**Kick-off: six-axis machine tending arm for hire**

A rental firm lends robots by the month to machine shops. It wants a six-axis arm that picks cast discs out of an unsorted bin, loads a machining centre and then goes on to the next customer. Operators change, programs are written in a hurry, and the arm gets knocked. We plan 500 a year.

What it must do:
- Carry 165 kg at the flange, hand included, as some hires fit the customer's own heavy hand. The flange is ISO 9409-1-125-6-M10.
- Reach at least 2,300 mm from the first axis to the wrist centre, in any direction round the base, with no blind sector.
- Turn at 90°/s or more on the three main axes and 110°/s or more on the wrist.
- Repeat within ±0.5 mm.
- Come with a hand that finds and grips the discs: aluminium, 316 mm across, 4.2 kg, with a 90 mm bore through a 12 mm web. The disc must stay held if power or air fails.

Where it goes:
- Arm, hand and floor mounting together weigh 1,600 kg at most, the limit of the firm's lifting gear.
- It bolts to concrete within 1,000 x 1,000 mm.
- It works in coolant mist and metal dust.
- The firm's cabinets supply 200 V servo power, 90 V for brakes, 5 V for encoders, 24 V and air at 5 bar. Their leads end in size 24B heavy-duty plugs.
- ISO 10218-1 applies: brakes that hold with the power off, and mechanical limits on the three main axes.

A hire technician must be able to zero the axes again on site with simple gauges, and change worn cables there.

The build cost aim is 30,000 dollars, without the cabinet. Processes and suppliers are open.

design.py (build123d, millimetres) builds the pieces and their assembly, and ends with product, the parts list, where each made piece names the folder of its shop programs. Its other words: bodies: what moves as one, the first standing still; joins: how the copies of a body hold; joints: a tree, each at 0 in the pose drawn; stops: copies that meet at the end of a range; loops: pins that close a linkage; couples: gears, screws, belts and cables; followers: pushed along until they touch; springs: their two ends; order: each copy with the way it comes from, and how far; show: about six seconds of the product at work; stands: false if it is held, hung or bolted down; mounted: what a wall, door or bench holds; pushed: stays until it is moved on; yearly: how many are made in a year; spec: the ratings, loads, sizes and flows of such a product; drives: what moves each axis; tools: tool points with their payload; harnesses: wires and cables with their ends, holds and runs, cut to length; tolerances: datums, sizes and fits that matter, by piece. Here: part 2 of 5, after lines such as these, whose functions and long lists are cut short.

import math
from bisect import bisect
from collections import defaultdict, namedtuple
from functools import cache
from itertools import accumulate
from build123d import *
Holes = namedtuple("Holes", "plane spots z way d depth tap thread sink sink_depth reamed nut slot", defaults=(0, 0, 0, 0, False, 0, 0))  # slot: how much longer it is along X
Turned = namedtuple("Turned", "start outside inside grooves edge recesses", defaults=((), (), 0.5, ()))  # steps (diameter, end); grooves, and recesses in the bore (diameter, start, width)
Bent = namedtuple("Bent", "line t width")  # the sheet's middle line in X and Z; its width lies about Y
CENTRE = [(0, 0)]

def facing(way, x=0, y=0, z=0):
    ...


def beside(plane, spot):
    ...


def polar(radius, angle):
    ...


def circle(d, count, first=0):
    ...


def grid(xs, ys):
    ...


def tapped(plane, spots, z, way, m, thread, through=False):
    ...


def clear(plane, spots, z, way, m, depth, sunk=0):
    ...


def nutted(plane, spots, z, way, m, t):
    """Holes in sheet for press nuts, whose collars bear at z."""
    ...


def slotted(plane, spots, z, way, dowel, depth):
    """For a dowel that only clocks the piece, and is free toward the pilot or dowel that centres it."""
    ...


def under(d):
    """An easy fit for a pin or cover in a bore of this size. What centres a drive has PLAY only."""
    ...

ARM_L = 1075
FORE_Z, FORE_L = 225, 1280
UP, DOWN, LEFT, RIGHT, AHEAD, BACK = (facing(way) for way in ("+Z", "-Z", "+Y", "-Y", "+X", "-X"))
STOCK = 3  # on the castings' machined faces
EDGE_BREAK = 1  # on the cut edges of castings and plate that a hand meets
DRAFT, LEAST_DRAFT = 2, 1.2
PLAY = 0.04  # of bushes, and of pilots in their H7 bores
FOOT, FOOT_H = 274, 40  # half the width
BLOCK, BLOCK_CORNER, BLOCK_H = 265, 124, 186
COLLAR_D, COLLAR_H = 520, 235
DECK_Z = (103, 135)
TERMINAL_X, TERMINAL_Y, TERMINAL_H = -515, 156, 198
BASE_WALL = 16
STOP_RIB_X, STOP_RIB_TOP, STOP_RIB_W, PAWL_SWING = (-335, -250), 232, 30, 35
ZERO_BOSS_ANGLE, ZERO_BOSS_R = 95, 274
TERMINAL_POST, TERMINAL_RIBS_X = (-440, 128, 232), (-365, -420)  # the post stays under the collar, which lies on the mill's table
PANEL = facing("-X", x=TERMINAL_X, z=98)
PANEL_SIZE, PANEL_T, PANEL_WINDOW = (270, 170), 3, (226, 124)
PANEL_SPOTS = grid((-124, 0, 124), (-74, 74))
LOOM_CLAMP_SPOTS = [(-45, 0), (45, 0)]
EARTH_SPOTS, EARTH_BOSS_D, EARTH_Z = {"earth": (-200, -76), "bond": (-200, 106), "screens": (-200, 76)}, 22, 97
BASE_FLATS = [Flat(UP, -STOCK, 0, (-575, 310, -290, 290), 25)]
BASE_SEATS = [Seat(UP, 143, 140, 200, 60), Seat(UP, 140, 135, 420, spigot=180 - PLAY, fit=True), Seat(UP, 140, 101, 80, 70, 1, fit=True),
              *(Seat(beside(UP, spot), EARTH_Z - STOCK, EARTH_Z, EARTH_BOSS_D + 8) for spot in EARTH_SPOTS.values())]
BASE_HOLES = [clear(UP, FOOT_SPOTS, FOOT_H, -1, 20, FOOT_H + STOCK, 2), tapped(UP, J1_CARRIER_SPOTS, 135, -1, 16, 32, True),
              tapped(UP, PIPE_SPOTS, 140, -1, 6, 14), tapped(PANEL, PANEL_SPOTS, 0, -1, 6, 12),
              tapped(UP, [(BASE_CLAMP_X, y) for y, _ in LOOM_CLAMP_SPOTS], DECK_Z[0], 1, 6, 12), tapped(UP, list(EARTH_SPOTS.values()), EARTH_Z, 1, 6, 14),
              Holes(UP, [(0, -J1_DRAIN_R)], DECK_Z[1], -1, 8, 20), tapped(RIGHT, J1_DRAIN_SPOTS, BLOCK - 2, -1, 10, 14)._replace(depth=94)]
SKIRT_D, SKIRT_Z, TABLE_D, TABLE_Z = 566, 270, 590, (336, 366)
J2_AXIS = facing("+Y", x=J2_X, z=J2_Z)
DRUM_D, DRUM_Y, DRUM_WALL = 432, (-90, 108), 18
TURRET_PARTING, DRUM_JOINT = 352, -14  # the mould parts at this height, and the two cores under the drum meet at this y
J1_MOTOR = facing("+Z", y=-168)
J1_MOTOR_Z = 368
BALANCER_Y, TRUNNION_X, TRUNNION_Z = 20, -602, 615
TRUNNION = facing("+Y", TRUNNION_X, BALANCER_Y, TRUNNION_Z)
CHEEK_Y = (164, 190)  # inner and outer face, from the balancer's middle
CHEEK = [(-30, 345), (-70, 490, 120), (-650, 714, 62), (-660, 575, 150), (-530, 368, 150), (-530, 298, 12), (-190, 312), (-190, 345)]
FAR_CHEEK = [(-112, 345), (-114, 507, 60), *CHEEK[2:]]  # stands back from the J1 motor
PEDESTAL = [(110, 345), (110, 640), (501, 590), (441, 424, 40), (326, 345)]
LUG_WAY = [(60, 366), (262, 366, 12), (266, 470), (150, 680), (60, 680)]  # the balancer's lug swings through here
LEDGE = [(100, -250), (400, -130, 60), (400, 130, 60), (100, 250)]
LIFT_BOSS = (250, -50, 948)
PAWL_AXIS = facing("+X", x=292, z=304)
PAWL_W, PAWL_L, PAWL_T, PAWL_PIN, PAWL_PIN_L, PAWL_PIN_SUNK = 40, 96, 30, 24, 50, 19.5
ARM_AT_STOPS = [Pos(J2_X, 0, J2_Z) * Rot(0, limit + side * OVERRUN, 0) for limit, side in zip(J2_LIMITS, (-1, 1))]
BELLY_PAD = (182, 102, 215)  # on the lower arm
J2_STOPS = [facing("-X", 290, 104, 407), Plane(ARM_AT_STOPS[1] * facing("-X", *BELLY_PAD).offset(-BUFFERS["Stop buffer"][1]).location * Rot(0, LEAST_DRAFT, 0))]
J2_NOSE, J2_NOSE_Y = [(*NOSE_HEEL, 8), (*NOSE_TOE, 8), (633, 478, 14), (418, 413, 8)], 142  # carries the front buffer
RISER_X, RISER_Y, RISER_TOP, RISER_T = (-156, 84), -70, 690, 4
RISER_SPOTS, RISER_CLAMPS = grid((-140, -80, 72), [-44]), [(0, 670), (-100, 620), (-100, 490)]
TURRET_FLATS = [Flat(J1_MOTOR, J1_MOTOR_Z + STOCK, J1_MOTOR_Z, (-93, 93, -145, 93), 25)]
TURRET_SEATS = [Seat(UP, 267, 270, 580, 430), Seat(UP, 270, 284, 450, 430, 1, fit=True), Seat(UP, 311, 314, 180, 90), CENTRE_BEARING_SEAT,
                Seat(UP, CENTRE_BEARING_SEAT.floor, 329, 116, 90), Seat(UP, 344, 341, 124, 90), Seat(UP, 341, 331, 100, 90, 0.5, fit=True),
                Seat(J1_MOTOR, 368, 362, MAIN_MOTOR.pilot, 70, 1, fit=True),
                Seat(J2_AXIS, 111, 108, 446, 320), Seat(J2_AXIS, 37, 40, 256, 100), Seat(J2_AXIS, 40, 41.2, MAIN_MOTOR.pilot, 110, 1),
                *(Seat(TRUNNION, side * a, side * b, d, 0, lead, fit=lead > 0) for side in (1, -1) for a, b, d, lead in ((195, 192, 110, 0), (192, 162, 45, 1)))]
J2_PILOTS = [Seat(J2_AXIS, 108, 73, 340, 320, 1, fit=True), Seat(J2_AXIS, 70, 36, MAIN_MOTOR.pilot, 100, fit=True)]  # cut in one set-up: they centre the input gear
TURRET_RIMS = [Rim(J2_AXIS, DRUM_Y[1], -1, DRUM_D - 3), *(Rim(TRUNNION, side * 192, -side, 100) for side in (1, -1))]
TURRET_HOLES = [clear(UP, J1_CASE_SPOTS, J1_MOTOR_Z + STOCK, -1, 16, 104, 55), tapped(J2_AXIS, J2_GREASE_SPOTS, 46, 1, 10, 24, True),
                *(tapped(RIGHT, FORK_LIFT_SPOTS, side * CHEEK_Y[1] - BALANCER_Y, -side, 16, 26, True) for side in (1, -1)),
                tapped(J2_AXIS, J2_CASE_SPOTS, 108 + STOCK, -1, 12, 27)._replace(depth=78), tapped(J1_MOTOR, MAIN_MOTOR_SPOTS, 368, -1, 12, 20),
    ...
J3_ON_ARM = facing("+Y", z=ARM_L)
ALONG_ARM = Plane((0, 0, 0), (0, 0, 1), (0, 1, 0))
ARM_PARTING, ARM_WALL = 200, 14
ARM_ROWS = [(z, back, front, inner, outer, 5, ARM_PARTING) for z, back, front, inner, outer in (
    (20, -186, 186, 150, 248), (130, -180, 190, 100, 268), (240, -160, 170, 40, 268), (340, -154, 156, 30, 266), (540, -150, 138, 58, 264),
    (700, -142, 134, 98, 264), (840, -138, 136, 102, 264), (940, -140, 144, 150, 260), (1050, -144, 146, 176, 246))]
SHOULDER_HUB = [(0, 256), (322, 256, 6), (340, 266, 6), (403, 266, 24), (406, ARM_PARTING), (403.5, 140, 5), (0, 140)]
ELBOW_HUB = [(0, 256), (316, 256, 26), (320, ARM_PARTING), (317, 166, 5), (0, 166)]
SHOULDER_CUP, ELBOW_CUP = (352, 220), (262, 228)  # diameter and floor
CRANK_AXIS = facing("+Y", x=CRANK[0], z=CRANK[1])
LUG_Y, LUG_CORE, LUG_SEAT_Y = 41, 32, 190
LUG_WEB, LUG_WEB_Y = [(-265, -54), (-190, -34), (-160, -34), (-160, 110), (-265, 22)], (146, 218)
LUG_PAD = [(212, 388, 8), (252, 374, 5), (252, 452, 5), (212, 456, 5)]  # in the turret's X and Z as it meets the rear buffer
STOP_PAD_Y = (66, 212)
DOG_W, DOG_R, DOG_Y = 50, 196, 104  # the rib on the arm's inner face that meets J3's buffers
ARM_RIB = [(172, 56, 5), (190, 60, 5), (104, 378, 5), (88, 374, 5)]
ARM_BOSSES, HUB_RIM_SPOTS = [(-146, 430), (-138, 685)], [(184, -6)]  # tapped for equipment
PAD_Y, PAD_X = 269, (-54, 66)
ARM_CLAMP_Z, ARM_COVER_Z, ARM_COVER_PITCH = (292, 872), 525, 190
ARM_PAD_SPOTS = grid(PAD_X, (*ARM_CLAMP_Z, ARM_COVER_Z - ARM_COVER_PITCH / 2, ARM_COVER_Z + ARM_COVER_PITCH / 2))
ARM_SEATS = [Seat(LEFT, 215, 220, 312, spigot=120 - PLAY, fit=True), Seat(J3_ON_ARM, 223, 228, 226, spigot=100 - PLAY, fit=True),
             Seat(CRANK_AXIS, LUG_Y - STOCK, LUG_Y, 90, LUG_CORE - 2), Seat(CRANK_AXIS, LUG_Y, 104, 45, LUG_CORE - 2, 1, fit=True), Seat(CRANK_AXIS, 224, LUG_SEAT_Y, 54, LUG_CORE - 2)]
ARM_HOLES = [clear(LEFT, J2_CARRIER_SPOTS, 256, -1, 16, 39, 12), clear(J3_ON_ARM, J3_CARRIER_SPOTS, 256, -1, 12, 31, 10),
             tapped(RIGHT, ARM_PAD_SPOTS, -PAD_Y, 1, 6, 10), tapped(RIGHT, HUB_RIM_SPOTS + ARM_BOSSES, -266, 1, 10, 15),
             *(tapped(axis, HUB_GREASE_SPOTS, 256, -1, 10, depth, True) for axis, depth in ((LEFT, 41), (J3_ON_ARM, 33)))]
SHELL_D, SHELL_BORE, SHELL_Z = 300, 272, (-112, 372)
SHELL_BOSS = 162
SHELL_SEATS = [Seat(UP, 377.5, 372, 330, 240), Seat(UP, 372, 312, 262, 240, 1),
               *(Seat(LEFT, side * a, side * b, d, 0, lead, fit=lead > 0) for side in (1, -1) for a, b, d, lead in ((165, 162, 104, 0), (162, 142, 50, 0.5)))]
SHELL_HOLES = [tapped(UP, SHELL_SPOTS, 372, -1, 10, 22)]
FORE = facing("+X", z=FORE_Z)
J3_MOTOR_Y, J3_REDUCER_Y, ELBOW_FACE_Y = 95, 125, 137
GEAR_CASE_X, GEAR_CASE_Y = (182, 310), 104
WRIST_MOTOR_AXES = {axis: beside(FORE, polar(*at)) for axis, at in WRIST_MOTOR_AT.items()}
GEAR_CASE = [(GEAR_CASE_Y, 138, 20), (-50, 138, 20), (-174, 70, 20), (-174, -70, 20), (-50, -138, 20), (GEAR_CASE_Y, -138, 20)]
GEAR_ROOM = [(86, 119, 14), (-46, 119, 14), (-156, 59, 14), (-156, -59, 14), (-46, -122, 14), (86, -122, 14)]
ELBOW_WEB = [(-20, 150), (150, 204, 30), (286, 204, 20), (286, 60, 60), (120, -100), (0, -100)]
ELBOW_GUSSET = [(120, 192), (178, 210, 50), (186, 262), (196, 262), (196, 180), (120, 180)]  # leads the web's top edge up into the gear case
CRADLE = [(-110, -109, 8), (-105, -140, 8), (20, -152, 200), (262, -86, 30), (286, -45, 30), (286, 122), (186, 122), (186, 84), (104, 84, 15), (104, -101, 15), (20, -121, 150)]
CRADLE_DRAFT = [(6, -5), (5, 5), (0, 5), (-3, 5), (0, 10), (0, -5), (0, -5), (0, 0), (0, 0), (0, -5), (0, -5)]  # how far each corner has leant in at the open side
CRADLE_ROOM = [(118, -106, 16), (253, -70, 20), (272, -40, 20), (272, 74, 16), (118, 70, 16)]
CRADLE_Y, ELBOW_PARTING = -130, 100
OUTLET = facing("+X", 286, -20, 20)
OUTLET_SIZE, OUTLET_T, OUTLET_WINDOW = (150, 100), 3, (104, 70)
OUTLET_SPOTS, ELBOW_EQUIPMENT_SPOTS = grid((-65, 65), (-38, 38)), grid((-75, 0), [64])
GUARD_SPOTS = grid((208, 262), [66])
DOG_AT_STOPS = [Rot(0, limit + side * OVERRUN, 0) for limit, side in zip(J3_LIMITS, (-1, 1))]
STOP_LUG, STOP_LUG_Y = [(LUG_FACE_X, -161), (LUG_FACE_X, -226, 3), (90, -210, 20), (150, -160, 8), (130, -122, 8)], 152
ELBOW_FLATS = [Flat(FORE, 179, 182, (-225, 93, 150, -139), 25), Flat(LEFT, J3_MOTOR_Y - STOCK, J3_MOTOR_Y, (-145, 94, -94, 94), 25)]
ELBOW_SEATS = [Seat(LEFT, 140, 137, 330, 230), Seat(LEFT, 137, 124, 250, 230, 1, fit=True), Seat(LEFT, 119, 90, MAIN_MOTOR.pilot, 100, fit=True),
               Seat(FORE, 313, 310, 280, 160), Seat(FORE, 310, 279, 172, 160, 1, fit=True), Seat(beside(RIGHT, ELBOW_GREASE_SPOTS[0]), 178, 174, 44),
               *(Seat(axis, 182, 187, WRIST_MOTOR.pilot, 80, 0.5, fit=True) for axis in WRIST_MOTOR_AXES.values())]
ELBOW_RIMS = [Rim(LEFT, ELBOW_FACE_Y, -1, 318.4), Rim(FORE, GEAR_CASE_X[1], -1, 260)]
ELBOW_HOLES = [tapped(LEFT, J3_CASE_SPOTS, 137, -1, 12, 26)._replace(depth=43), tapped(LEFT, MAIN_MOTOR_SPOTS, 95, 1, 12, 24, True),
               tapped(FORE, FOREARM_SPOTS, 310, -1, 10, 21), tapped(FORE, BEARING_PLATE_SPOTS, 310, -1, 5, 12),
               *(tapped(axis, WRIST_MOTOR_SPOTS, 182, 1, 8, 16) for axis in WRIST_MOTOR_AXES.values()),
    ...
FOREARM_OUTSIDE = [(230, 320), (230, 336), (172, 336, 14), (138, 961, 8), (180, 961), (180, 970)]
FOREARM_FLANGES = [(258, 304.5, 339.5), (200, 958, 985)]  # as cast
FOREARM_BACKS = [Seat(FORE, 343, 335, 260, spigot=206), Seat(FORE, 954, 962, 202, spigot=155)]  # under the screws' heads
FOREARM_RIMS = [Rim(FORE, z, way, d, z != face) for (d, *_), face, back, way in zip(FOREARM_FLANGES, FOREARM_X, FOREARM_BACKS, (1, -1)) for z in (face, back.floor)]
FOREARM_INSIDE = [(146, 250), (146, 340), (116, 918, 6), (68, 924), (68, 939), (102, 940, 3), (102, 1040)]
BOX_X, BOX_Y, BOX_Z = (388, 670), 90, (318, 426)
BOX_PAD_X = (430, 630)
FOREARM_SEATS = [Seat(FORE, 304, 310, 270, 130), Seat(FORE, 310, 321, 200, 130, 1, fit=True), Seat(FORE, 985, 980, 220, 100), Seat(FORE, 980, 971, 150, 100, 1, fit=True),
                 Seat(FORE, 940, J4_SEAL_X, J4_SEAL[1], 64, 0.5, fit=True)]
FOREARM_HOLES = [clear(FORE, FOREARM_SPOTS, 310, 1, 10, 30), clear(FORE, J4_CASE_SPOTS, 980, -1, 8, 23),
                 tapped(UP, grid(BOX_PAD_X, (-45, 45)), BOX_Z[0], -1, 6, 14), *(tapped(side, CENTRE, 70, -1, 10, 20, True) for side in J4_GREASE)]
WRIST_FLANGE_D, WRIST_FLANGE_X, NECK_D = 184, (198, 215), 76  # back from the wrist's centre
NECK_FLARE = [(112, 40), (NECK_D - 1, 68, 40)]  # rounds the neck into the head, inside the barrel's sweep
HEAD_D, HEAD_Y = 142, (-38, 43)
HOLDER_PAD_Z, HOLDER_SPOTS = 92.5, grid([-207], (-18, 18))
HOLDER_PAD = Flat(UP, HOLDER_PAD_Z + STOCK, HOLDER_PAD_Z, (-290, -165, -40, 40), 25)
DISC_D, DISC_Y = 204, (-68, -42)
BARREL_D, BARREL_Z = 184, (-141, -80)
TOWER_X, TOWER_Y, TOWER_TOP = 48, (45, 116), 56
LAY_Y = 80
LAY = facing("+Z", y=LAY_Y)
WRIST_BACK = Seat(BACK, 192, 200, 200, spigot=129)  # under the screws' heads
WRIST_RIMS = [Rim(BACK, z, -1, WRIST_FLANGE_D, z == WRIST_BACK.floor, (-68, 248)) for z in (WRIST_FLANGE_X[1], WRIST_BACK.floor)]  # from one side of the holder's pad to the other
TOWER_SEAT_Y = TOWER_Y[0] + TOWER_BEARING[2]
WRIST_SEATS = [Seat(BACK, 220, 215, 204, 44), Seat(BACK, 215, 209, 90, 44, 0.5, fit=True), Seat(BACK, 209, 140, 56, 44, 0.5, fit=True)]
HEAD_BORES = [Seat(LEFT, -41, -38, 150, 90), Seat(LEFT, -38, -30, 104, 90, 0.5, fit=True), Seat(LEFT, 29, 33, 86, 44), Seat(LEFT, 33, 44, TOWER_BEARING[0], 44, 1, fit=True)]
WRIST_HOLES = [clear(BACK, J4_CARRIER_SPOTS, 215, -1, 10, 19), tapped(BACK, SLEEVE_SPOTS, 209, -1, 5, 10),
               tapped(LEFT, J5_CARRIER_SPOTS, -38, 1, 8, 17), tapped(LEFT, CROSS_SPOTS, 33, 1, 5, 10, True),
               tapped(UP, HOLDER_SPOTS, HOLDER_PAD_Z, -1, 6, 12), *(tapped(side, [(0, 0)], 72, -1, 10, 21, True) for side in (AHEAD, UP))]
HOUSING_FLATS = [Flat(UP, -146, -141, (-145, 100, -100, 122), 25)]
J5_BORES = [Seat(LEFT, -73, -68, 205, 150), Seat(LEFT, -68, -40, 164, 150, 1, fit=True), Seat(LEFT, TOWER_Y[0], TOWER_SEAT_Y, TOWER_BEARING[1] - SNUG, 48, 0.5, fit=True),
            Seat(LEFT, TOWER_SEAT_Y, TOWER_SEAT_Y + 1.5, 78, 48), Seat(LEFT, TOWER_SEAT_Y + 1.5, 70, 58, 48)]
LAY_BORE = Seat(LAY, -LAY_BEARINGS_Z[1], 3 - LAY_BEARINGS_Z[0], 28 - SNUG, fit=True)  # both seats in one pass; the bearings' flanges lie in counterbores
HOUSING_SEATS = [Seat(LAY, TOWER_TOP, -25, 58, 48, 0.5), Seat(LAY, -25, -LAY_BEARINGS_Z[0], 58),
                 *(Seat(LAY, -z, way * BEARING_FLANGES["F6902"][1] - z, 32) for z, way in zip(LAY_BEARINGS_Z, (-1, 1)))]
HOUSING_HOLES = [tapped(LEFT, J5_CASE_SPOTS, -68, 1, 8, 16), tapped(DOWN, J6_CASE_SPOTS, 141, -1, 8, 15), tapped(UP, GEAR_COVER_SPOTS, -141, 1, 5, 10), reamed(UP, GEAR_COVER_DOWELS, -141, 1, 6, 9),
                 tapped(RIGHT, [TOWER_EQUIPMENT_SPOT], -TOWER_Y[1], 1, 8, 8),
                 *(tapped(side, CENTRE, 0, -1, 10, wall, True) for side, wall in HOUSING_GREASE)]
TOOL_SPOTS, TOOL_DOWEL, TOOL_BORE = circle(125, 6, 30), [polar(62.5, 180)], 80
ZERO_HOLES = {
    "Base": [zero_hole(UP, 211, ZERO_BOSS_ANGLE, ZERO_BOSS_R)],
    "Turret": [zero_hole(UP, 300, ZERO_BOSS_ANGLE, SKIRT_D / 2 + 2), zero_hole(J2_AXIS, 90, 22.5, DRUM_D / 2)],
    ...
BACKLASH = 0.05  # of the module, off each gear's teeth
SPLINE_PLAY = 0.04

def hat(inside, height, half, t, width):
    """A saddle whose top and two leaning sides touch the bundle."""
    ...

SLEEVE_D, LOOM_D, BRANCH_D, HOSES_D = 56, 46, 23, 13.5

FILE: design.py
CLAMP_SPOTS, HOSE_CLAMP_SPOTS = ([(-x, 0), (x, 0)] for x in (60, 24))
RISER_MIDDLE = sum(RISER_X) / 2
COVER_SPOTS = grid((-60, 60), (-ARM_COVER_PITCH / 2, ARM_COVER_PITCH / 2))
TRAY_T, TRAY_TOP = 3, BOX_Z[1] - 2
TRAY_FLOOR = BOX_Z[0] + TRAY_T
LID_SPOTS = grid((BOX_X[0] + 20, BOX_X[1] - 20), (-65, 65))
RAIL_SPOTS, RAIL_Z, RAIL_CLAMP_X, RAIL_END = grid((-20, 20), [346]), 354, 800, 985
# The holder turns with the wrist, so that one loop takes J4 and another J5 and J6. It stands back from the hand's sweep at J5's limit
HOLDER = Plane((-266, 0, HOLDER_PAD_Z + 42), (0, -1, 0), (1, 0, 1)).offset(2)
GROMMETS = [facing("+X", BOX_X[1] - TRAY_T, 0, 398), facing("+Z", 560, -64, BOX_Z[0])]
GROMMET_HOLE = 25
VALVE_AT, VALVE_SPOTS, VALVE_PORTS = (540, 48), [(-8, -9), (8, -9)], {"P": -20, "A": 0, "B": 20}
BOARD_AT, BOARD_SIZE, BOARD_SPOTS, STANDOFF_H = (482, -28), (70, 56), grid((-30, 30), (-23, 23)), 10
BOARD_T, BOARD_PLUGS = 1.6, {"J1": (-26, 6), "J2": (24, 9), "J3": (24, -6)}
SOCKETS, SOCKET_AT = {"power": "Power socket", "signal": "Panel socket"}, {"power": (-38, -28), "signal": (-38, 28)}
SOCKET_FLANGE, SOCKET_CUT_OUT, SOCKET_SPOTS = (140, 43), (112, 35), grid((-65, 65), (-16, 16))  # bulkhead housing of size 24B, EN 175301-801
BATTERY_AT, BATTERY_SPOTS, AIR_AT, EARTH_AT = (72, -16), [(0, -39), (0, 39)], (52, 44), (92, 44)
OUTLET_AT = {"signal": (-26, 16), "camera": (26, 16), "air": (0, -18)}


def shifted(spots, by):
    return [(x + by[0], y + by[1]) for x, y in spots]


# ---------------------------------------------------------------- hand, from the flange's face
POST_SPOTS, CHUCK_SPOTS, JAW_ANGLES = circle(80, 3, 60), circle(46, 3), (60, 180, 300)
HAND_BRACKET_SPOTS, HAND_CLAMP = grid([66], (-12, 12)), facing("+X", 86, 0, -55)
HAND_PLATE = Turned(-14, [(160, 0), (TOOL_BORE - PLAY, 6)], [(40.2, -10), (0, 6)], edge=1)
HAND_PLATE_HOLES = [clear(UP, TOOL_SPOTS, -14, 1, 10, 14), slotted(UP, TOOL_DOWEL, -14, 1, 10, 15), clear(UP, POST_SPOTS, 6, -1, 8, 20, 14.5),
                    tapped(UP, HAND_BRACKET_SPOTS, -14, 1, 6, 14, True)]
POST_D, POST_Z = 16, (-283, -14)
POST_HOLES = [tapped(UP, CENTRE, POST_Z[0], 1, 8, 20), tapped(UP, CENTRE, POST_Z[1], -1, 8, 20)]
STEM_ROOM = 0.25  # the posts set the hand's length; the stem ends this short of its socket's floor
STEM_D, STEM_WALL, STEM_Z = 40, 3, (-290, HAND_PLATE.inside[0][1] - STEM_ROOM)
CHUCK_MOUNT = Turned(-347, [(under(30), -344), (64, -300), (104, -286)], [(0, -290), (40.2, -286)], edge=1)
CHUCK_MOUNT_HOLES = [clear(UP, POST_SPOTS, -286, -1, 8, 14), tapped(UP, CHUCK_SPOTS, -344, 1, 6, 15)]
CHUCK_D, CHUCK_Z, SLIDE_Z, JAW_R, JAW_STROKE = 100, (-425, -344), (-433, -409), 36, 8
JAW_RESERVE = 2  # stroke that is left when the jaws bear in the disc's bore
JAW = Turned(-477, [(24, -471.2), (18, -457), (24, SLIDE_Z[0])], [(14, -468), (9, SLIDE_Z[0])], edge=1)
WORK_DISC = [(90, -459), (226, -459, 6), (244, -484, 3), (312, -484, 5), (316, -510, 5), (222, -510), (212, -471, 4), (90, -471)]
SENSOR, LAMP = facing("+X", 54, 0, -178), facing("-X", -59, 0, -240)
DEVICE_SPOTS = grid((-20, 20), (-14, 14))
DEVICE_HOLES, SLIDE_HOLE = tapped(UP, DEVICE_SPOTS, 0, 1, 5, 9), tapped(UP, [(JAW_R, 0)], SLIDE_Z[0], 1, 8, 13)
CHUCK_PORTS = {"A": 8, "B": 22}

SHEETS = {
    "Cable clamp": (hat(SLEEVE_D, SLEEVE_D, 70, 2, 44), [clear(UP, CLAMP_SPOTS, 2, -1, 6, 2)]),
    "Cable cover": (hat(SLEEVE_D, SLEEVE_D, 70, 2, 226), [clear(UP, COVER_SPOTS, 2, -1, 6, 2)]),
    "Loom clamp": (hat(LOOM_D, LOOM_D, 47, 2, 30), [clear(UP, LOOM_CLAMP_SPOTS, 2, -1, 6, 2)]),
    "Branch clamp": (hat(BRANCH_D, BRANCH_D, 31, 1.5, 20), [clear(UP, HOSE_CLAMP_SPOTS, 1.5, -1, 5, 1.5)]),
    "Hose clamp": (hat(HOSES_D, HOSES_D, 31, 1.5, 20), [clear(UP, HOSE_CLAMP_SPOTS, 1.5, -1, 5, 1.5)]),
    "Cable riser": (Bent([(RISER_Y + 42, TABLE_Z[1] + RISER_T / 2), (RISER_Y - RISER_T / 2, TABLE_Z[1] + RISER_T / 2), (RISER_Y - RISER_T / 2, RISER_TOP)], RISER_T, RISER_X[1] - RISER_X[0]),
                    [clear(UP, [(y, RISER_MIDDLE - x) for x, y in RISER_SPOTS], TABLE_Z[1], 1, 6, RISER_T), Holes(UP, [(0, RISER_MIDDLE)], TABLE_Z[1], 1, 104, RISER_T),
                     *(nutted(AHEAD, shifted(LOOM_CLAMP_SPOTS, (RISER_MIDDLE - x, z)), RISER_Y - RISER_T, 1, 6, RISER_T) for x, z in RISER_CLAMPS)]),
    "Tie bar": (Bent([(12, 1.5), (-57, 1.5), (-92, -33.5), (-145, -33.5)], 3, 14), [clear(UP, CENTRE, 3, -1, 6, 3)]),  # reaches between the wrist motors
    "Elbow guard": (Bent([(52, 364), (108, 364), (164, 342), (164, 188)], 2, 140), [clear(UP, [(y, 226 - x) for x, y in GUARD_SPOTS], 365, -1, 6, 2)]),
    "Box tray": (Bent([(BOX_X[0] + 30, TRAY_TOP - 1.5), (BOX_X[0] + 1.5, TRAY_TOP - 1.5), (BOX_X[0] + 1.5, BOX_Z[0] + 1.5), (BOX_X[1] - 1.5, BOX_Z[0] + 1.5),
                       (BOX_X[1] - 1.5, TRAY_TOP - 1.5), (BOX_X[1] - 30, TRAY_TOP - 1.5)], TRAY_T, 170),
                 [clear(UP, grid(BOX_PAD_X, (-45, 45)), TRAY_FLOOR, -1, 6, TRAY_T), nutted(UP, LID_SPOTS, TRAY_TOP - TRAY_T, 1, 5, TRAY_T),
                  nutted(AHEAD, RAIL_SPOTS, BOX_X[1] - TRAY_T, 1, 6, TRAY_T), *(Holes(plane, CENTRE, 0, 1, GROMMET_HOLE, TRAY_T) for plane in GROMMETS),
                  tapped(UP, shifted(VALVE_SPOTS, VALVE_AT) + shifted(BOARD_SPOTS, BOARD_AT), BOX_Z[0], 1, 3, TRAY_T, True)]),
    "Box lid": (Bent([(1 - BOX_Y, 292), (1 - BOX_Y, BOX_Z[1] - 1), (BOX_Y - 1, BOX_Z[1] - 1), (BOX_Y - 1, 292)], 2, BOX_X[1] - BOX_X[0]),
                [clear(UP, [(y, sum(BOX_X) / 2 - x) for x, y in LID_SPOTS], BOX_Z[1], -1, 5, 2)]),
    "Cable rail": (Bent([(BOX_X[1] + 2, 334), (BOX_X[1] + 2, 382), (770, RAIL_Z - 2), (RAIL_END, RAIL_Z - 2)], 4, 64),
                   [clear(AHEAD, RAIL_SPOTS, BOX_X[1] + 4, -1, 6, 4), nutted(UP, grid([RAIL_CLAMP_X], (-24, 24)), RAIL_Z - 4, 1, 5, 4)]),
    "Cable holder": (Bent([(-198, HOLDER_PAD_Z + 2), (-226, HOLDER_PAD_Z + 2), (-276, HOLDER_PAD_Z + 52)], 4, 64),
                     [clear(UP, HOLDER_SPOTS, HOLDER_PAD_Z + 4, -1, 6, 4), nutted(HOLDER, HOSE_CLAMP_SPOTS, -4, 1, 5, 4)]),
    "Hand bracket": (Bent([(56, -15.5), (84.5, -15.5), (84.5, -68)], 3, 64),
                     [clear(UP, HAND_BRACKET_SPOTS, -17, 1, 6, 3), nutted(HAND_CLAMP, HOSE_CLAMP_SPOTS, -3, 1, 5, 3), Holes(UP, TOOL_SPOTS[::5], -17, 1, 22, 3)]),
    "Sensor bracket": (Bent([(-57.5, -205), (-57.5, -284.5), (52.5, -284.5), (52.5, -145)], 3, 96),
                       [clear(UP, POST_SPOTS, -283, -1, 8, 3), Holes(UP, CENTRE, -283, -1, 41, 3), *(clear(plane, DEVICE_SPOTS, 0, -1, 5, 3) for plane in (SENSOR, LAMP))]),
    "Connector panel": (Bent([(-PANEL_SIZE[0] / 2, PANEL_T / 2), (PANEL_SIZE[0] / 2, PANEL_T / 2)], PANEL_T, PANEL_SIZE[1]),
                        [clear(UP, PANEL_SPOTS, PANEL_T, -1, 6, PANEL_T), Holes(UP, [AIR_AT], PANEL_T, -1, 12.5, PANEL_T), Holes(UP, [BATTERY_AT], PANEL_T, -1, 20, PANEL_T), nutted(UP, [EARTH_AT], PANEL_T, -1, 6, PANEL_T),
                         nutted(UP, [s for at in SOCKET_AT.values() for s in shifted(SOCKET_SPOTS, at)] + shifted(BATTERY_SPOTS, BATTERY_AT), 0, 1, 4, PANEL_T)]),
    "Outlet plate": (Bent([(-OUTLET_SIZE[0] / 2, OUTLET_T / 2), (OUTLET_SIZE[0] / 2, OUTLET_T / 2)], OUTLET_T, OUTLET_SIZE[1]),
                     [clear(UP, OUTLET_SPOTS, OUTLET_T, -1, 5, OUTLET_T), Holes(UP, [OUTLET_AT["signal"], OUTLET_AT["camera"]], OUTLET_T, -1, 16.5, OUTLET_T),
                      Holes(UP, [OUTLET_AT["air"]], OUTLET_T, -1, 12.5, OUTLET_T)]),
}
CUT_OUTS = {"Connector panel": [(spot, SOCKET_CUT_OUT) for spot in SOCKET_AT.values()]}


# ---------------------------------------------------------------- features
def outline(points, plane=Plane.XY):
    """A polygon; a third number at a corner rounds it."""
    turn = sum(a[0] * b[1] - b[0] * a[1] for a, b in zip(points, [*points[1:], points[0]]))
    with BuildSketch(plane) as sketch:
        Polygon(*[p[:2] for p in (points if turn > 0 else points[::-1])], align=None)
        for x, y, radius in (p for p in points if len(p) > 2):
            fillet(sketch.vertices().sort_by_distance((x, y, 0))[0], radius)
    return sketch.sketch


def oblong(x0, x1, y0, y1, radius):
    return [(x0, y0, radius), (x1, y0, radius), (x1, y1, radius), (x0, y1, radius)]


def octagon(half, corner, radius):
    return [(sx * x, sy * y, radius) for sx, sy in ((1, 1), (-1, 1), (-1, -1), (1, -1)) for x, y in ((half, corner), (corner, half))[::sx * sy]]


def centred(size, radius):
    return oblong(-size[0] / 2, size[0] / 2, -size[1] / 2, size[1] / 2, radius)


def spun(profile, plane=Plane.XY):
    """A solid of revolution about the plane's normal, from corners (diameter, z)."""
    with BuildPart() as solid:
        side = Plane(plane.origin, plane.x_dir, -plane.y_dir)
        revolve(outline([(d / 2, *rest) for d, *rest in profile], side), Axis(plane.origin, plane.z_dir))
    return solid.part


def ring(outside, inside, z0, z1, plane=Plane.XY):
    return spun([(inside, z0), (outside, z0), (outside, z1), (inside, z1)], plane)


def prism(points, plane, z0, z1, edge=0, draft=0, both=False):
    """An outline drawn from z0 to z1; edge rounds it at z1, or at both ends."""
    start = plane.offset(z0)
    if z1 < z0:
        start, points = Plane(start.origin, start.x_dir, -start.z_dir), [(x, -y, *r) for x, y, *r in points]
    with BuildPart() as solid:
        extrude(outline(points), abs(z1 - z0), taper=draft)
        if edge:
            ends = solid.faces().sort_by(Axis.Z)
            fillet(ends[-1].edges() + (ends[0].edges() if both else []), edge)
    return start.location * solid.part


def wall(points, y0, y1, edge=0):
    """An outline in X and Z, from y0 to y1."""
    return prism(points, RIGHT, -y0, -y1, edge, both=True)


def drafted(points, parting, ends, edge=0):
    """An outline in X and Z at y = parting, which leans in toward each of its ends."""
    return [prism(points, RIGHT, -parting, -y, edge, LEAST_DRAFT) for y in ends]


def gabled(solid, plane, z0, z1, pull):
    """Cuts it to length along the plane's normal, with ends that lean in from the parting, which passes through the plane's origin."""
    reach = 240
    lean = reach * math.tan(math.radians(LEAST_DRAFT))
    ends = [(0, z0), (reach, z0 + lean), (reach, z1 - lean), (0, z1), (-reach, z1 - lean), (-reach, z0 + lean)]
    return solid & prism(ends, Plane(plane.origin, pull.z_dir, pull.z_dir.cross(plane.z_dir)), -reach, reach)


def cut(*solids):
    if solids:
        add(list(solids), mode=Mode.SUBTRACT)


def long_hole(h):
    with BuildPart() as solid:
        with BuildSketch(Plane.XY.offset(h.z)):
            SlotCenterToCenter(h.slot, h.d)
        extrude(amount=h.way * h.depth)
    return solid.part


def drilled(patterns):
    for h in patterns:
        point = h.d / 2 / math.tan(math.radians(59))
        steps = [(d, depth) for d, depth in ((h.sink, h.sink_depth), (h.tap, h.thread)) if d]
        steps += [(h.d, h.depth)] if h.depth > h.thread else []
        starts = [0, *(depth for _, depth in steps)]
        profile = [(0, 0), *(p for (d, depth), start in zip(steps, starts) for p in ((d, start), (d, depth))), (0, h.depth + point)]
        hole = long_hole(h) if h.slot else spun([(d, h.z + h.way * z) for d, z in profile])
        yield from (h.plane.location * Pos(*spot) * hole for spot in h.spots)


def bored(seats):
    for s in seats:
        lead = math.copysign(s.lead, s.floor - s.top)
        mouth = [(s.d + 2 * s.lead, s.top), (s.d, s.top + lead)] if lead else [(s.d, s.top)]
        yield spun([(s.spigot, s.top), *mouth, (s.d, s.floor), (s.spigot, s.floor)], s.plane)


def broken(rims):
    for r in rims:
        (first, last), into = r.span, EDGE_BREAK * (-r.way if r.behind else r.way)
        corners = [(r.d / 2 + across * EDGE_BREAK, r.z + deep * into) for across, deep in ((-2, -1), (1, -1), (1, 2))]
        with BuildPart() as edge:
            revolve(outline(corners, Plane.XZ), Axis.Z, last - first)
        yield r.plane.location * Rot(0, 0, first) * edge.part


def contour(start, steps, edge, sense):
    """Corners (diameter, z) along a stepped outside (sense 1) or bore (-1), with each standing edge chamfered."""
    points = []
    for k, (d, end) in enumerate(steps):
        rises = [sense * (d - steps[i][0]) / 2 if 0 <= i < len(steps) else math.inf for i in (k - 1, k + 1)]
        first, last = (edge if d and rise > 1.5 * edge else 0 for rise in rises)
        points += [(d - 2 * sense * first, start), (d, start + first)] if first else [(d, start)]
        points += [(d, end - last), (d - 2 * sense * last, end)] if last else [(d, end)]
        start = end
    return points


def contours(piece):
    inside = piece.inside or [(0, piece.outside[-1][1])]
    return contour(piece.start, piece.outside, piece.edge, 1), contour(piece.start, inside, piece.edge, -1)


def turned(piece, holes=(), pockets=()):
    outside, inside = contours(piece)
    with BuildPart() as solid:
        add(spun(outside + inside[::-1]))
        for d, z, width in piece.grooves:
            cut(ring(d + 8, d, z, z + width))
        for d, z, width in piece.recesses:
            cut(ring(d, 0, z, z + width))
        cut(*bored(pockets))
        cut(*drilled(holes))
    return solid.part


def section(x, y0, y1, z0, z1, n, mid):
    """A full, rounded outline across X: y0 to y1 wide at height mid, z0 to z1 high. Both halves lean in from mid by the draft."""
    y, half, edges = (y0 + y1) / 2, (y1 - y0) / 2, []
    for high in (z1 - mid, z0 - mid):
        lean = math.tan(math.radians(DRAFT)) * abs(high)
        turns = [k * math.pi / 400 for k in range(401)]
        rise = [abs(math.sin(t)) ** (2 / n) if 0 < k < 400 else 0 for k, t in enumerate(turns)]
        fine = [Vector(x, y + (half - lean * r) * math.copysign(abs(math.cos(t)) ** (2 / n), math.cos(t)), mid + high * r) for t, r in zip(turns, rise)]
        run = [0, *accumulate((b - a).length for a, b in zip(fine, fine[1:]))]
        spots = [(bisect(run, s := run[-1] * k / 12) - 1, s) for k in range(1, 12)]
        points = [fine[0], *(fine[i] + (fine[i + 1] - fine[i]) * ((s - run[i]) / (run[i + 1] - run[i])) for i, s in spots), fine[-1]]
        ways = [Vector(0, -lean, way * high).normalized() * (run[-1] / 12) for way in (1, -1)]
        edges.append(Edge.make_spline(points, ways, parameters=list(range(13)), scale=False))
    return Wire(edges)


def even(rows, count=20):
    """Rows at even steps, on curves that pass through the given ones and never overshoot them."""
    steps = [b[0] - a[0] for a, b in zip(rows, rows[1:])]
    rates = [[(v - u) / h for u, v in zip(a, b)] for a, b, h in zip(rows, rows[1:], steps)]
    slopes = [rates[0], *([2 * p * q / (p + q) if p * q > 0 else 0 for p, q in zip(a, b)] for a, b in zip(rates, rates[1:])), rates[-1]]
    out = []
    for i in range(count):
        s, k = i * sum(steps) / (count - 1), 0
        while k < len(steps) - 1 and s > steps[k]:
            s, k = s - steps[k], k + 1
        t, h = s / steps[k], steps[k]
        out.append([(1 + 2 * t) * (1 - t) ** 2 * a + t * (1 - t) ** 2 * h * p + t * t * (3 - 2 * t) * b + t * t * (t - 1) * h * q
                    for a, b, p, q in zip(rows[k], rows[k + 1], slopes[k], slopes[k + 1])])
    return out


def beam(rows, plane, inset=0):
    rows = [(x, y0 + inset, y1 - inset, z0 + inset, z1 - inset, n, mid) for x, y0, y1, z0, z1, n, mid in rows]
    return Solid.make_loft([plane * section(*row) for row in even(rows)])


# ---------------------------------------------------------------- castings: the skin as moulded, the room that the cores leave, the piece as machined
def casting(skin, rooms, flats, seats, holes, rims=()):
    with BuildPart() as piece:
        add(skin)
        cut(*rooms)
        for flat in flats:
            cut(prism(oblong(*flat.span, flat.corner), flat.plane, flat.top, flat.floor))
        cut(*bored(seats))
        cut(*broken(rims))
        cut(*drilled(holes))
    return piece.part


def stop_rib_section(drop):
    """The rib's flanks lean as the swung pawl does."""
    half = STOP_RIB_W / 2 + drop * math.tan(math.radians(PAWL_SWING))
    return outline(grid([STOP_RIB_X[0] - drop / 10], (half, -half)) + grid([STOP_RIB_X[1]], (-half, half)), UP.offset(STOP_RIB_TOP - drop))


@cache
def base_skin():
    with BuildPart() as skin:
        add(prism(oblong(-FOOT, FOOT, -FOOT, FOOT, 100), UP, -STOCK, FOOT_H, 5, DRAFT))
        add(prism(octagon(BLOCK, BLOCK_CORNER, 20), UP, -STOCK, BLOCK_H, 8, 1.2))
        add(prism(oblong(TERMINAL_X + 2, -150, -TERMINAL_Y, TERMINAL_Y, 20), UP, -STOCK, TERMINAL_H, 10, 1.2))
        add(spun([(0, BLOCK_H - 30), (COLLAR_D + 1, BLOCK_H - 30), (COLLAR_D - 3, COLLAR_H, 8), (0, COLLAR_H)]))
        add(prism(centred((PANEL_SIZE[0] + 4, PANEL_SIZE[1] + 4), 12), PANEL, -18, 0))
        loft([stop_rib_section(drop) for drop in (0, 40)])
        add(Rot(0, 0, ZERO_BOSS_ANGLE) * prism(oblong(245, ZERO_BOSS_R + 4, -22, 22, 8), UP, -STOCK, COLLAR_H - 10, 2, 1.2))
        x, y, top = TERMINAL_POST
        add(spun([(0, TERMINAL_H - 8), (30, TERMINAL_H - 8), (26, top, 4), (0, top)], beside(UP, (x, y))))
        add([prism(oblong(x - 11, x + 11, -TERMINAL_Y - 6, TERMINAL_Y + 6, 8), UP, -STOCK, TERMINAL_H - 11, 2, 1.2) for x in TERMINAL_RIBS_X])
    return skin.part


@cache
def base_room():
    with BuildPart() as room:
        add(prism(octagon(BLOCK - 24, BLOCK_CORNER - 10, 30), UP, -40, DECK_Z[0], 12))
        add(spun([(0, 90), (72, 90), (74, 143), (186, 143), (188, 138), (470, 138, 6), (472, 240), (468, 280), (0, 280)]))
        add(prism(oblong(TERMINAL_X + 22, -260, BASE_WALL + 4 - TERMINAL_Y, TERMINAL_Y - BASE_WALL - 4, 16), UP, -40, TERMINAL_H - BASE_WALL, 10))
        add(prism(oblong(-300, -150, -110, 110, 16), UP, -40, DECK_Z[0] - 3, 10))
        add(prism(centred(PANEL_WINDOW, 16), PANEL, -40, 30))
        boss = [(0, EARTH_Z - STOCK), (EARTH_BOSS_D, EARTH_Z - STOCK), (EARTH_BOSS_D + 4, DECK_Z[0] + 1), (0, DECK_Z[0] + 1)]
        cut(*[spun(boss, beside(UP, spot)) for spot in EARTH_SPOTS.values()])
    return room.part

def make_base():
    return casting(base_skin(), [base_room()], BASE_FLATS, BASE_SEATS, BASE_HOLES + ZERO_HOLES["Base"])


def pawl_lug(side):
    """Its slanted face is where the swung pawl's flank lies."""
    near, far = (Vector(PAWL_W / 2, -down).rotate(Axis.Z, PAWL_SWING) for down in (10, 52))
    return [(side * x, *rest) for x, *rest in ((near.X, 45), (near.X, near.Y), (far.X, far.Y, 2), (76, far.Y, 6), (84, 45))]


def lift_boss():
    x, y, z = LIFT_BOSS
    with BuildPart() as boss:
        add(wall([(x - 80, z - 130), (x - 50, z, 30), (x + 50, z, 40), (x + 100, z - 90)], y - 40, y + 40))
        add(prism([(y - 34, z - 131), (y + 34, z - 131), (y + 31, z + 1), (y - 31, z + 1)], AHEAD, x - 90, x + 110), mode=Mode.INTERSECT)
        fillet([edge for edge in boss.edges() if abs(edge.center().Y - y) > 30], 12)
    return boss.part


@cache
def turret_skin():
    low, top = TABLE_Z
    with BuildPart() as pedestal:
        add(drafted(PEDESTAL, DRUM_JOINT, (DRUM_Y[0] + 8, DRUM_Y[1] - 6), 14))
        cut(prism(LUG_WAY, RIGHT, -DRUM_JOINT, -120, draft=-LEAST_DRAFT), prism(oblong(-60, 43, -43, 60, 6), J2_STOPS[0], 0, 60))
    with BuildPart() as skin:
        add(spun([(0, SKIRT_Z - STOCK), (SKIRT_D, SKIRT_Z - STOCK, 12), (SKIRT_D + 4, low - 4, 4), (TABLE_D, low, 4), (TABLE_D + 2, TURRET_PARTING), (TABLE_D + 1, top, 10), (0, top)]))
        add([prism(LEDGE, UP, TURRET_PARTING, z, 10, DRAFT) for z in (low + 2, top)])
        add(pedestal.part)
        add(spun([(0, DRUM_Y[0]), (DRUM_D - 2, DRUM_Y[0], 12), (DRUM_D + 2, DRUM_JOINT), (DRUM_D - 3, DRUM_Y[1] + STOCK, 2.5), (0, DRUM_Y[1] + STOCK)], J2_AXIS))
        for side in (1, -1):
            add(wall(CHEEK if side > 0 else FAR_CHEEK, *(BALANCER_Y + side * y for y in CHEEK_Y), 8))
            add(spun([(0, side * 170), (104, side * 170), (100, side * 195), (0, side * 195)], TRUNNION))
            add(drafted([(-524, 302, 6), (-230, 322), (-230, 352), (-524, 326, 6)], BALANCER_Y + side * 175, [0]))
        add(prism(centred((184, 184), 24), J1_MOTOR, TURRET_PARTING, J1_MOTOR_Z + STOCK, draft=DRAFT))
        add(prism(oblong(-28, 28, -24, 45, 6), PAWL_AXIS, -20, 0))
        add([prism(pawl_lug(side), PAWL_AXIS, -30, PAWL_T + 2) for side in (1, -1)])
        x, y, z = J2_STOPS[0].origin
        add(prism([(x, y - 60), (x + 64, y - 60), (x + 52, y + 38, 14), (x, y + 38)], UP, low + 14, z + 38))
        add(drafted(J2_NOSE, DRUM_JOINT, [J2_NOSE_Y], 3))
        add(lift_boss())
    return skin.part


@cache
def turret_rooms():
    """Under the table, in the drum, and the pedestal's two pockets."""
    table = spun([(0, 230), (444, 230), (440, 338, 12), (168, 338, 8), (164, 311), (95, 311), (93, 344), (124, 344), (144, 366), (100, 366), (96, 400), (0, 400)])
    motor = spun([(0, 330), (86, 330), (83, 400), (0, 400)], J1_MOTOR)
    inside = DRUM_D - 2 * DRUM_WALL
    drum = spun([(0, -100), (inside, -100), (inside - 6, 46, 8), (260, 46), (244, 37), (110, 37), (108, 70), (331, 70, 2), (333, 120), (0, 120)], J2_AXIS)
    return [table + motor, drum, *drafted([(288, 382, 8), (330, 382, 10), (406, 430, 6), (402, 453, 6), (290, 441, 10)], -100, [44]),
            *drafted([(132, 384, 10), (250, 384, 10), (250, 446, 10), (132, 524, 10)], -100, [-36])]


def make_turret():
    return casting(turret_skin(), turret_rooms(), TURRET_FLATS, TURRET_SEATS + J2_PILOTS, TURRET_HOLES + ZERO_HOLES["Turret"], TURRET_RIMS)


def drum_way(wall=0):
    """Where the turret's drum and the elbow housing turn beside the arm."""
    return [spun([(0, 0), (470 + 2 * wall, 0), (446 + 2 * wall, 142 + wall, 10), (0, 142 + wall)], LEFT),
            spun([(0, 80), (560 + 2 * wall, 80), (474 + 2 * wall, 155 + wall, 10), (364 + 2 * wall, 155 + wall), (344 + 2 * wall, 168 + wall, 10), (0, 168 + wall)], J3_ON_ARM)]


@cache
def lower_arm_skin():
    with BuildPart() as skin:
        add(beam(ARM_ROWS, ALONG_ARM))
        cut(*drum_way())
        cut(spun([(0, 250), (326, 250), (362, 290), (0, 290)], LEFT), spun([(0, 250), (230, 250), (290, 280), (0, 280)], J3_ON_ARM))
        add(spun(SHOULDER_HUB, LEFT))
        add(spun(ELBOW_HUB, J3_ON_ARM))
        add(spun([(0, LUG_Y - STOCK), (80, LUG_Y - STOCK), (90, ARM_PARTING), (88, 224, 10), (0, 224)], CRANK_AXIS))
        add([prism(LUG_WEB, RIGHT, -ARM_PARTING, -y, 6, DRAFT) for y in LUG_WEB_Y])
        add(prism(ARM_RIB, RIGHT, -222, -268, 3, 1.2))
        x, _, z = BELLY_PAD
        for y in STOP_PAD_Y:
            add(ARM_AT_STOPS[0].inverse() * prism(LUG_PAD, RIGHT, -ARM_PARTING, -y, draft=1.2))
            add(prism(oblong(x - 44, x + 2, z - 42, z + 42, 8), RIGHT, -ARM_PARTING, -y, 3, 1.2))
        add(prism(oblong(-DOG_W / 2 - 1, DOG_W / 2 + 1, ARM_L - DOG_R - 90, ARM_L - DOG_R + 29, 5), RIGHT, -172, -DOG_Y, 2, 1.2))
        add([spun([(0, -ARM_PARTING + 16), (34, -ARM_PARTING + 16, 6), (36, -ARM_PARTING), (31, -266, 3), (0, -266)], beside(RIGHT, spot)) for spot in ARM_BOSSES])
        add([prism(oblong(PAD_X[0] + 26, PAD_X[1] - 26, z - 24, z + 24, 6), RIGHT, -256, -PAD_Y, 1.5, DRAFT) for z in ARM_CLAMP_Z])
        add([spun([(0, -255), (34, -255), (28, -PAD_Y, 2), (0, -PAD_Y)], beside(RIGHT, spot)) for spot in ARM_PAD_SPOTS])
    return skin.part


@cache
def lower_arm_room():
    with BuildPart() as room:
        add(beam(ARM_ROWS, ALONG_ARM, ARM_WALL))
        cut(*drum_way(ARM_WALL))
        cut(ring(392, 0, 0, 300, LEFT), ring(300, 0, 0, 300, J3_ON_ARM))
        for (d, floor), axis, pilot in ((SHOULDER_CUP, LEFT, 126), (ELBOW_CUP, J3_ON_ARM, 106)):
            floor -= STOCK
            add(spun([(0, 100), (d + 8, 100), (d, floor, 8), (pilot + 2, floor), (pilot, floor - 2), (0, floor - 2)], axis))
        add(prism(oblong(-70, 70, 160, 206, 20), UP, 120, 230))
        add(ring(LUG_CORE, 0, LUG_Y - 33, 254, CRANK_AXIS))
        add(prism(oblong(-55, 55, 184, 214, 14), UP, ARM_L - 180, ARM_L - 90))
    return room.part


def make_lower_arm():
    return casting(lower_arm_skin(), [lower_arm_room()], [], ARM_SEATS, ARM_HOLES + ZERO_HOLES["Lower arm"])


@cache
def balancer_shell_skin():
    back, mouth = SHELL_Z
    with BuildPart() as skin:
        barrel = spun([(0, back - 10), (SHELL_D, back - 10), (SHELL_D, mouth - 60), (SHELL_D + 8, mouth - 50), (SHELL_D + 8, mouth + 10), (0, mouth + 10)])
        add(gabled(barrel, UP, back - 4, SHELL_SEATS[0].top, LEFT))
        fillet(skin.edges().filter_by(GeomType.ELLIPSE).filter_by_position(Axis.Z, back - 10, back + 10), 28)
        for side in (1, -1):
            add(spun([(0, side * 120), (104, side * 120), (90, side * (SHELL_BOSS + STOCK)), (0, side * (SHELL_BOSS + STOCK))], LEFT))
        add(spun([(0, 130), (84, 130), (60, 186, 12), (0, 188)], facing("-X", z=mouth - 50)))
    return skin.part


@cache
def balancer_shell_room():
    back, mouth = SHELL_Z
    return spun([(0, back + 12), (SHELL_BORE, back + 16, 16), (SHELL_BORE, mouth - 60), (256, mouth - 44), (256, mouth + 160), (0, mouth + 166)])


def make_balancer_shell():
    return casting(balancer_shell_skin(), [balancer_shell_room()], [], SHELL_SEATS, SHELL_HOLES)


@cache
def elbow_housing_skin():
    back, front = GEAR_CASE_X
    with BuildPart() as cradle:
        open_side = [(x + dx, z + dz, *radius) for (x, z, *radius), (dx, dz) in zip(CRADLE, CRADLE_DRAFT)]
        loft([outline(CRADLE, RIGHT.offset(-ELBOW_PARTING)), outline(open_side, RIGHT.offset(-CRADLE_Y))], ruled=True)
        fillet(cradle.faces().sort_by(Axis.Y)[0].edges(), 6)
        add(drafted(CRADLE, ELBOW_PARTING, [ELBOW_PARTING + 3], 2))
        cut(prism([(130, 105), (300, 56), (300, 120), (130, 120)], UP, -170, 10))
    with BuildPart() as skin:
        add(spun([(0, J3_MOTOR_Y), (319.6, J3_MOTOR_Y, 4), (320, ELBOW_PARTING), (318.4, ELBOW_FACE_Y + STOCK), (0, ELBOW_FACE_Y + STOCK)], LEFT))
        add(drafted(centred((176, 176), 20), ELBOW_PARTING, [J3_MOTOR_Y - STOCK]))
        for y, edge in ((J3_MOTOR_Y + 1, 3), (ELBOW_FACE_Y - 15, 10)):
            add(drafted(ELBOW_WEB, ELBOW_PARTING, [y], edge))
        add(drafted(ELBOW_GUSSET, ELBOW_PARTING, [J3_MOTOR_Y + 1, GEAR_CASE_Y], 2))
        add(cradle.part)
        for turn, side in zip(DOG_AT_STOPS, (1, -1)):
            add([turn * lug for lug in drafted([(side * x, *rest) for x, *rest in STOP_LUG], ELBOW_PARTING, [STOP_LUG_Y])])
        add(prism(GEAR_CASE, FORE, back + 1, front - 12, 12))
        add([prism(centred((126, 126), 16), axis, back + 2, back - STOCK, draft=DRAFT) for axis in WRIST_MOTOR_AXES.values()])
        add(gabled(spun([(0, front - 38), (262, front - 38), (260, front + STOCK), (0, front + STOCK)], FORE), FORE, front - 37, front + 20, LEFT))
    return skin.part


@cache
def elbow_housing_rooms():
    """For the gears, for J3's reducer, the cradle's pocket, and the outlet's window."""
    back, front = GEAR_CASE_X
    with BuildPart() as gears:
        add([prism(GEAR_ROOM, FORE, 242, x, 8, LEAST_DRAFT) for x in (206, 279)])
        add(spun([(0, 200), (175, 200, 5), (177, 242), (175, 281), (167, 281), (163, 370), (0, 370)], FORE))
        for axis in WRIST_MOTOR_AXES.values():
            add(spun([(0, back - 120), (81, back - 120), (88, 242), (86, 281, 8), (0, 281)], axis))
        add(spun([(0, 270), (45, 270), (43, 286), (25, 286), (23, 295, 3), (0, 295)], WRIST_MOTOR_AXES["J4"]))
    with BuildPart() as pocket:
        add(drafted(CRADLE_ROOM, CRADLE_Y, (CRADLE_Y - 50, 86), 10))
        cut(prism([(110, 94), (300, 40), (300, 120), (110, 120)], UP, -170, 24))
    return [gears.part, spun([(0, 60), (106, 60), (109, 119), (242, 119), (244, 140), (242, 170), (0, 170)], LEFT), pocket.part,
            prism(centred(OUTLET_WINDOW, 12), OUTLET, 1, -30, draft=LEAST_DRAFT)]


def make_elbow_housing():
    return casting(elbow_housing_skin(), elbow_housing_rooms(), ELBOW_FLATS, ELBOW_SEATS, ELBOW_HOLES + ZERO_HOLES["Elbow housing"], ELBOW_RIMS)


@cache
def forearm_skin():
    with BuildPart() as skin:
        add(spun([(0, FOREARM_OUTSIDE[0][1]), *FOREARM_OUTSIDE, (0, FOREARM_OUTSIDE[-1][1])], FORE))
        add([gabled(ring(d, 0, back - 1, front + 1, FORE), FORE, back, front, UP) for d, back, front in FOREARM_FLANGES])
        for x in BOX_PAD_X:
            add(prism(oblong(x - 20, x + 20, -64, 64, 14), UP, FORE_Z + 20, BOX_Z[0], 3, DRAFT))
    return skin.part


@cache
def forearm_room():
    return spun([(0, FOREARM_INSIDE[0][1] - 3), *FOREARM_INSIDE, (0, FOREARM_INSIDE[-1][1] + 3)], FORE)


def make_forearm():
    return casting(forearm_skin(), [forearm_room()], [], FOREARM_SEATS + FOREARM_BACKS, FOREARM_HOLES + ZERO_HOLES["Forearm"], FOREARM_RIMS)


@cache
def wrist_body_skin():
    front, back = WRIST_FLANGE_X
    with BuildPart() as skin:
        add(spun([(0, 40), *NECK_FLARE, (NECK_D - 1, 150, 40), (116, front + 1, 6), (150, front + 1), (150, back), (0, back)], BACK))
        cut(ring(HEAD_D, 0, -80, HEAD_Y[0] - STOCK, LEFT), ring(HEAD_D, 0, HEAD_Y[1], 80, LEFT))
        add(spun([(0, HEAD_Y[0] - STOCK), (HEAD_D - 2, HEAD_Y[0] - STOCK), (HEAD_D + 1, 0), (HEAD_D - 2, HEAD_Y[1], 8), (0, HEAD_Y[1])], LEFT))
        pad = prism([(-28, 80), (28, 80), (28, HOLDER_PAD.top - 1, 2), (0, HOLDER_PAD.top), (-28, HOLDER_PAD.top - 1, 2)], AHEAD, -back - 10, 10 - front)
        add(gabled(ring(WRIST_FLANGE_D, 0, front - 10, back + 10, BACK) + pad, BACK, front - 1.5, WRIST_SEATS[0].top, LEFT))
    return skin.part


@cache
def wrist_body_room():
    with BuildPart() as room:
        add(spun([(0, -80), (96, -80), (98, -33), (106, -31), (106, 30, 5), (50, 30), (48, 80), (0, 80)], LEFT))
        add(spun([(0, 30), (59, 30), (59, 142), (50, 146), (50, 260), (0, 262)], BACK))
    return room.part


def make_wrist_body():
    return casting(wrist_body_skin(), [wrist_body_room()], [HOLDER_PAD], [*WRIST_SEATS, *HEAD_BORES, WRIST_BACK], WRIST_HOLES + ZERO_HOLES["Wrist body"], WRIST_RIMS)


def tower_outline():
    return [(-TOWER_X, TOWER_Y[0], 3), (TOWER_X, TOWER_Y[0], 3), (TOWER_X, TOWER_Y[1] - 1, 22), (0, TOWER_Y[1]), (-TOWER_X, TOWER_Y[1] - 1, 22)]


@cache
def bending_housing_skin():
    foot, top = BARREL_Z[0] - STOCK, BARREL_Z[1]
    with BuildPart() as tower:
        add(prism(tower_outline(), UP, foot - 4, TOWER_TOP + 1))
        add(wall([(-TOWER_X - 4, foot - 5), (TOWER_X + 4, foot - 5), (TOWER_X + 4, TOWER_TOP - 1, 21), (0, TOWER_TOP), (-TOWER_X - 4, TOWER_TOP - 1, 21)], 0, 130), mode=Mode.INTERSECT)
    with BuildPart() as skin:
        add(spun([(0, foot - 4), (BARREL_D, foot - 4), (BARREL_D, -118, 6), (84, top, 10), (0, top)]))
        cut(wall([(-60, -107.5), (0, -106), (60, -107.5), (60, top), (-60, top)], -100, DISC_Y[0] + 1))
        add(gabled(spun([(0, DISC_Y[0] - 10), (DISC_D, DISC_Y[0] - 10), (DISC_D, DISC_Y[1], 8), (0, DISC_Y[1])], LEFT), LEFT, J5_BORES[0].top, 0, AHEAD))
        add([prism(oblong(DISC_Y[0] + 1, DISC_Y[1], -137, -58, 6), AHEAD, 0, x, 4, LEAST_DRAFT) for x in (-68, 68)])
        add(tower.part)
        cut(wall([(-100, foot), (0, foot - 2), (100, foot), (100, foot - 5), (-100, foot - 5)], -100, 130))
    return skin.part


@cache
def bending_housing_rooms():
    """In the ring, and in barrel and tower."""
    with BuildPart() as room:
        add(spun([(0, -180), (124, -180), (122, -120, 4), (64, -97, 8), (0, -96)]))
        add(spun([(0, -180), (57, -180), (57, -120), (20, -119.5), (20, -106), (52, -104, 6), (52, -50, 6), (20, -48), (20, -26.5), (52, -26), (52, 100), (0, 100)], LAY))
        add(spun([(0, 20), (79, 20), (79, TOWER_SEAT_Y - STOCK), (50, TOWER_SEAT_Y - 2), (50, LAY_Y), (0, LAY_Y)], LEFT))
    return [ring(158, 0, -101, -39, LEFT), room.part]


def make_bending_housing():
    return casting(bending_housing_skin(), bending_housing_rooms(), HOUSING_FLATS, [*J5_BORES, *HOUSING_SEATS, LAY_BORE], HOUSING_HOLES + ZERO_HOLES["Bending housing"])


# ---------------------------------------------------------------- gears and shafts
def flank(module, count, thinner):
    """Root, start of the involute, pitch point and tip of a tooth gap, as (radius, half angle), at a pressure angle of 20."""
    pitch = module * count / 2
    base, root = pitch * math.cos(math.radians(20)), pitch - 1.25 * module

    def involute(radius):
        angle = math.acos(min(base / radius, 1))
        return math.tan(angle) - angle

    radii = (root, max(base, root + 0.1 * module), pitch, pitch + 1.25 * module)
    return [(r, math.degrees((math.pi * module / 2 + thinner) / 2 / pitch + involute(r) - involute(pitch))) for r in radii]


def gap_wire(side):
    """Closes four points of one flank with their mirror image in Y."""
    other = [(x, -y) for x, y in side]
    with BuildLine() as line:
        for root, start, pitch, tip in (side, other):
            Line(root, start)
            ThreePointArc(start, pitch, tip)
        Line(side[0], other[0])
        Line(side[-1], other[-1])
    return line.wire()


def spline_slot(teeth):
    """One flank of the slot that takes a spline's tooth."""
    return [polar(r, 180 / teeth.count - a) for r, a in flank(teeth.module, teeth.count, BACKLASH * teeth.module - 2 * SPLINE_PLAY)]


def slots(teeth, side, first):
    slot = Solid.extrude(Pos(0, 0, teeth.start) * Face(gap_wire(side)), (0, 0, teeth.end - teeth.start))
    return [Rot(0, 0, (k + first) * 360 / teeth.count) * slot for k in range(teeth.count)]


def tooth_gaps(teeth):
    return slots(teeth, [polar(*point) for point in flank(teeth.module, teeth.count, BACKLASH * teeth.module)], 0.5)


def spline_slots(teeth):
    return slots(teeth, spline_slot(teeth), 0)


def back_cone(bevel):
    """The plane that touches a bevel gear's back cone at the pitch circle: X rises from root to tip."""
    heel = Vector(bevel.count, 0, bevel.mate) * bevel.module / 2
    return Plane(heel, (heel.Z, 0, -heel.X), heel)
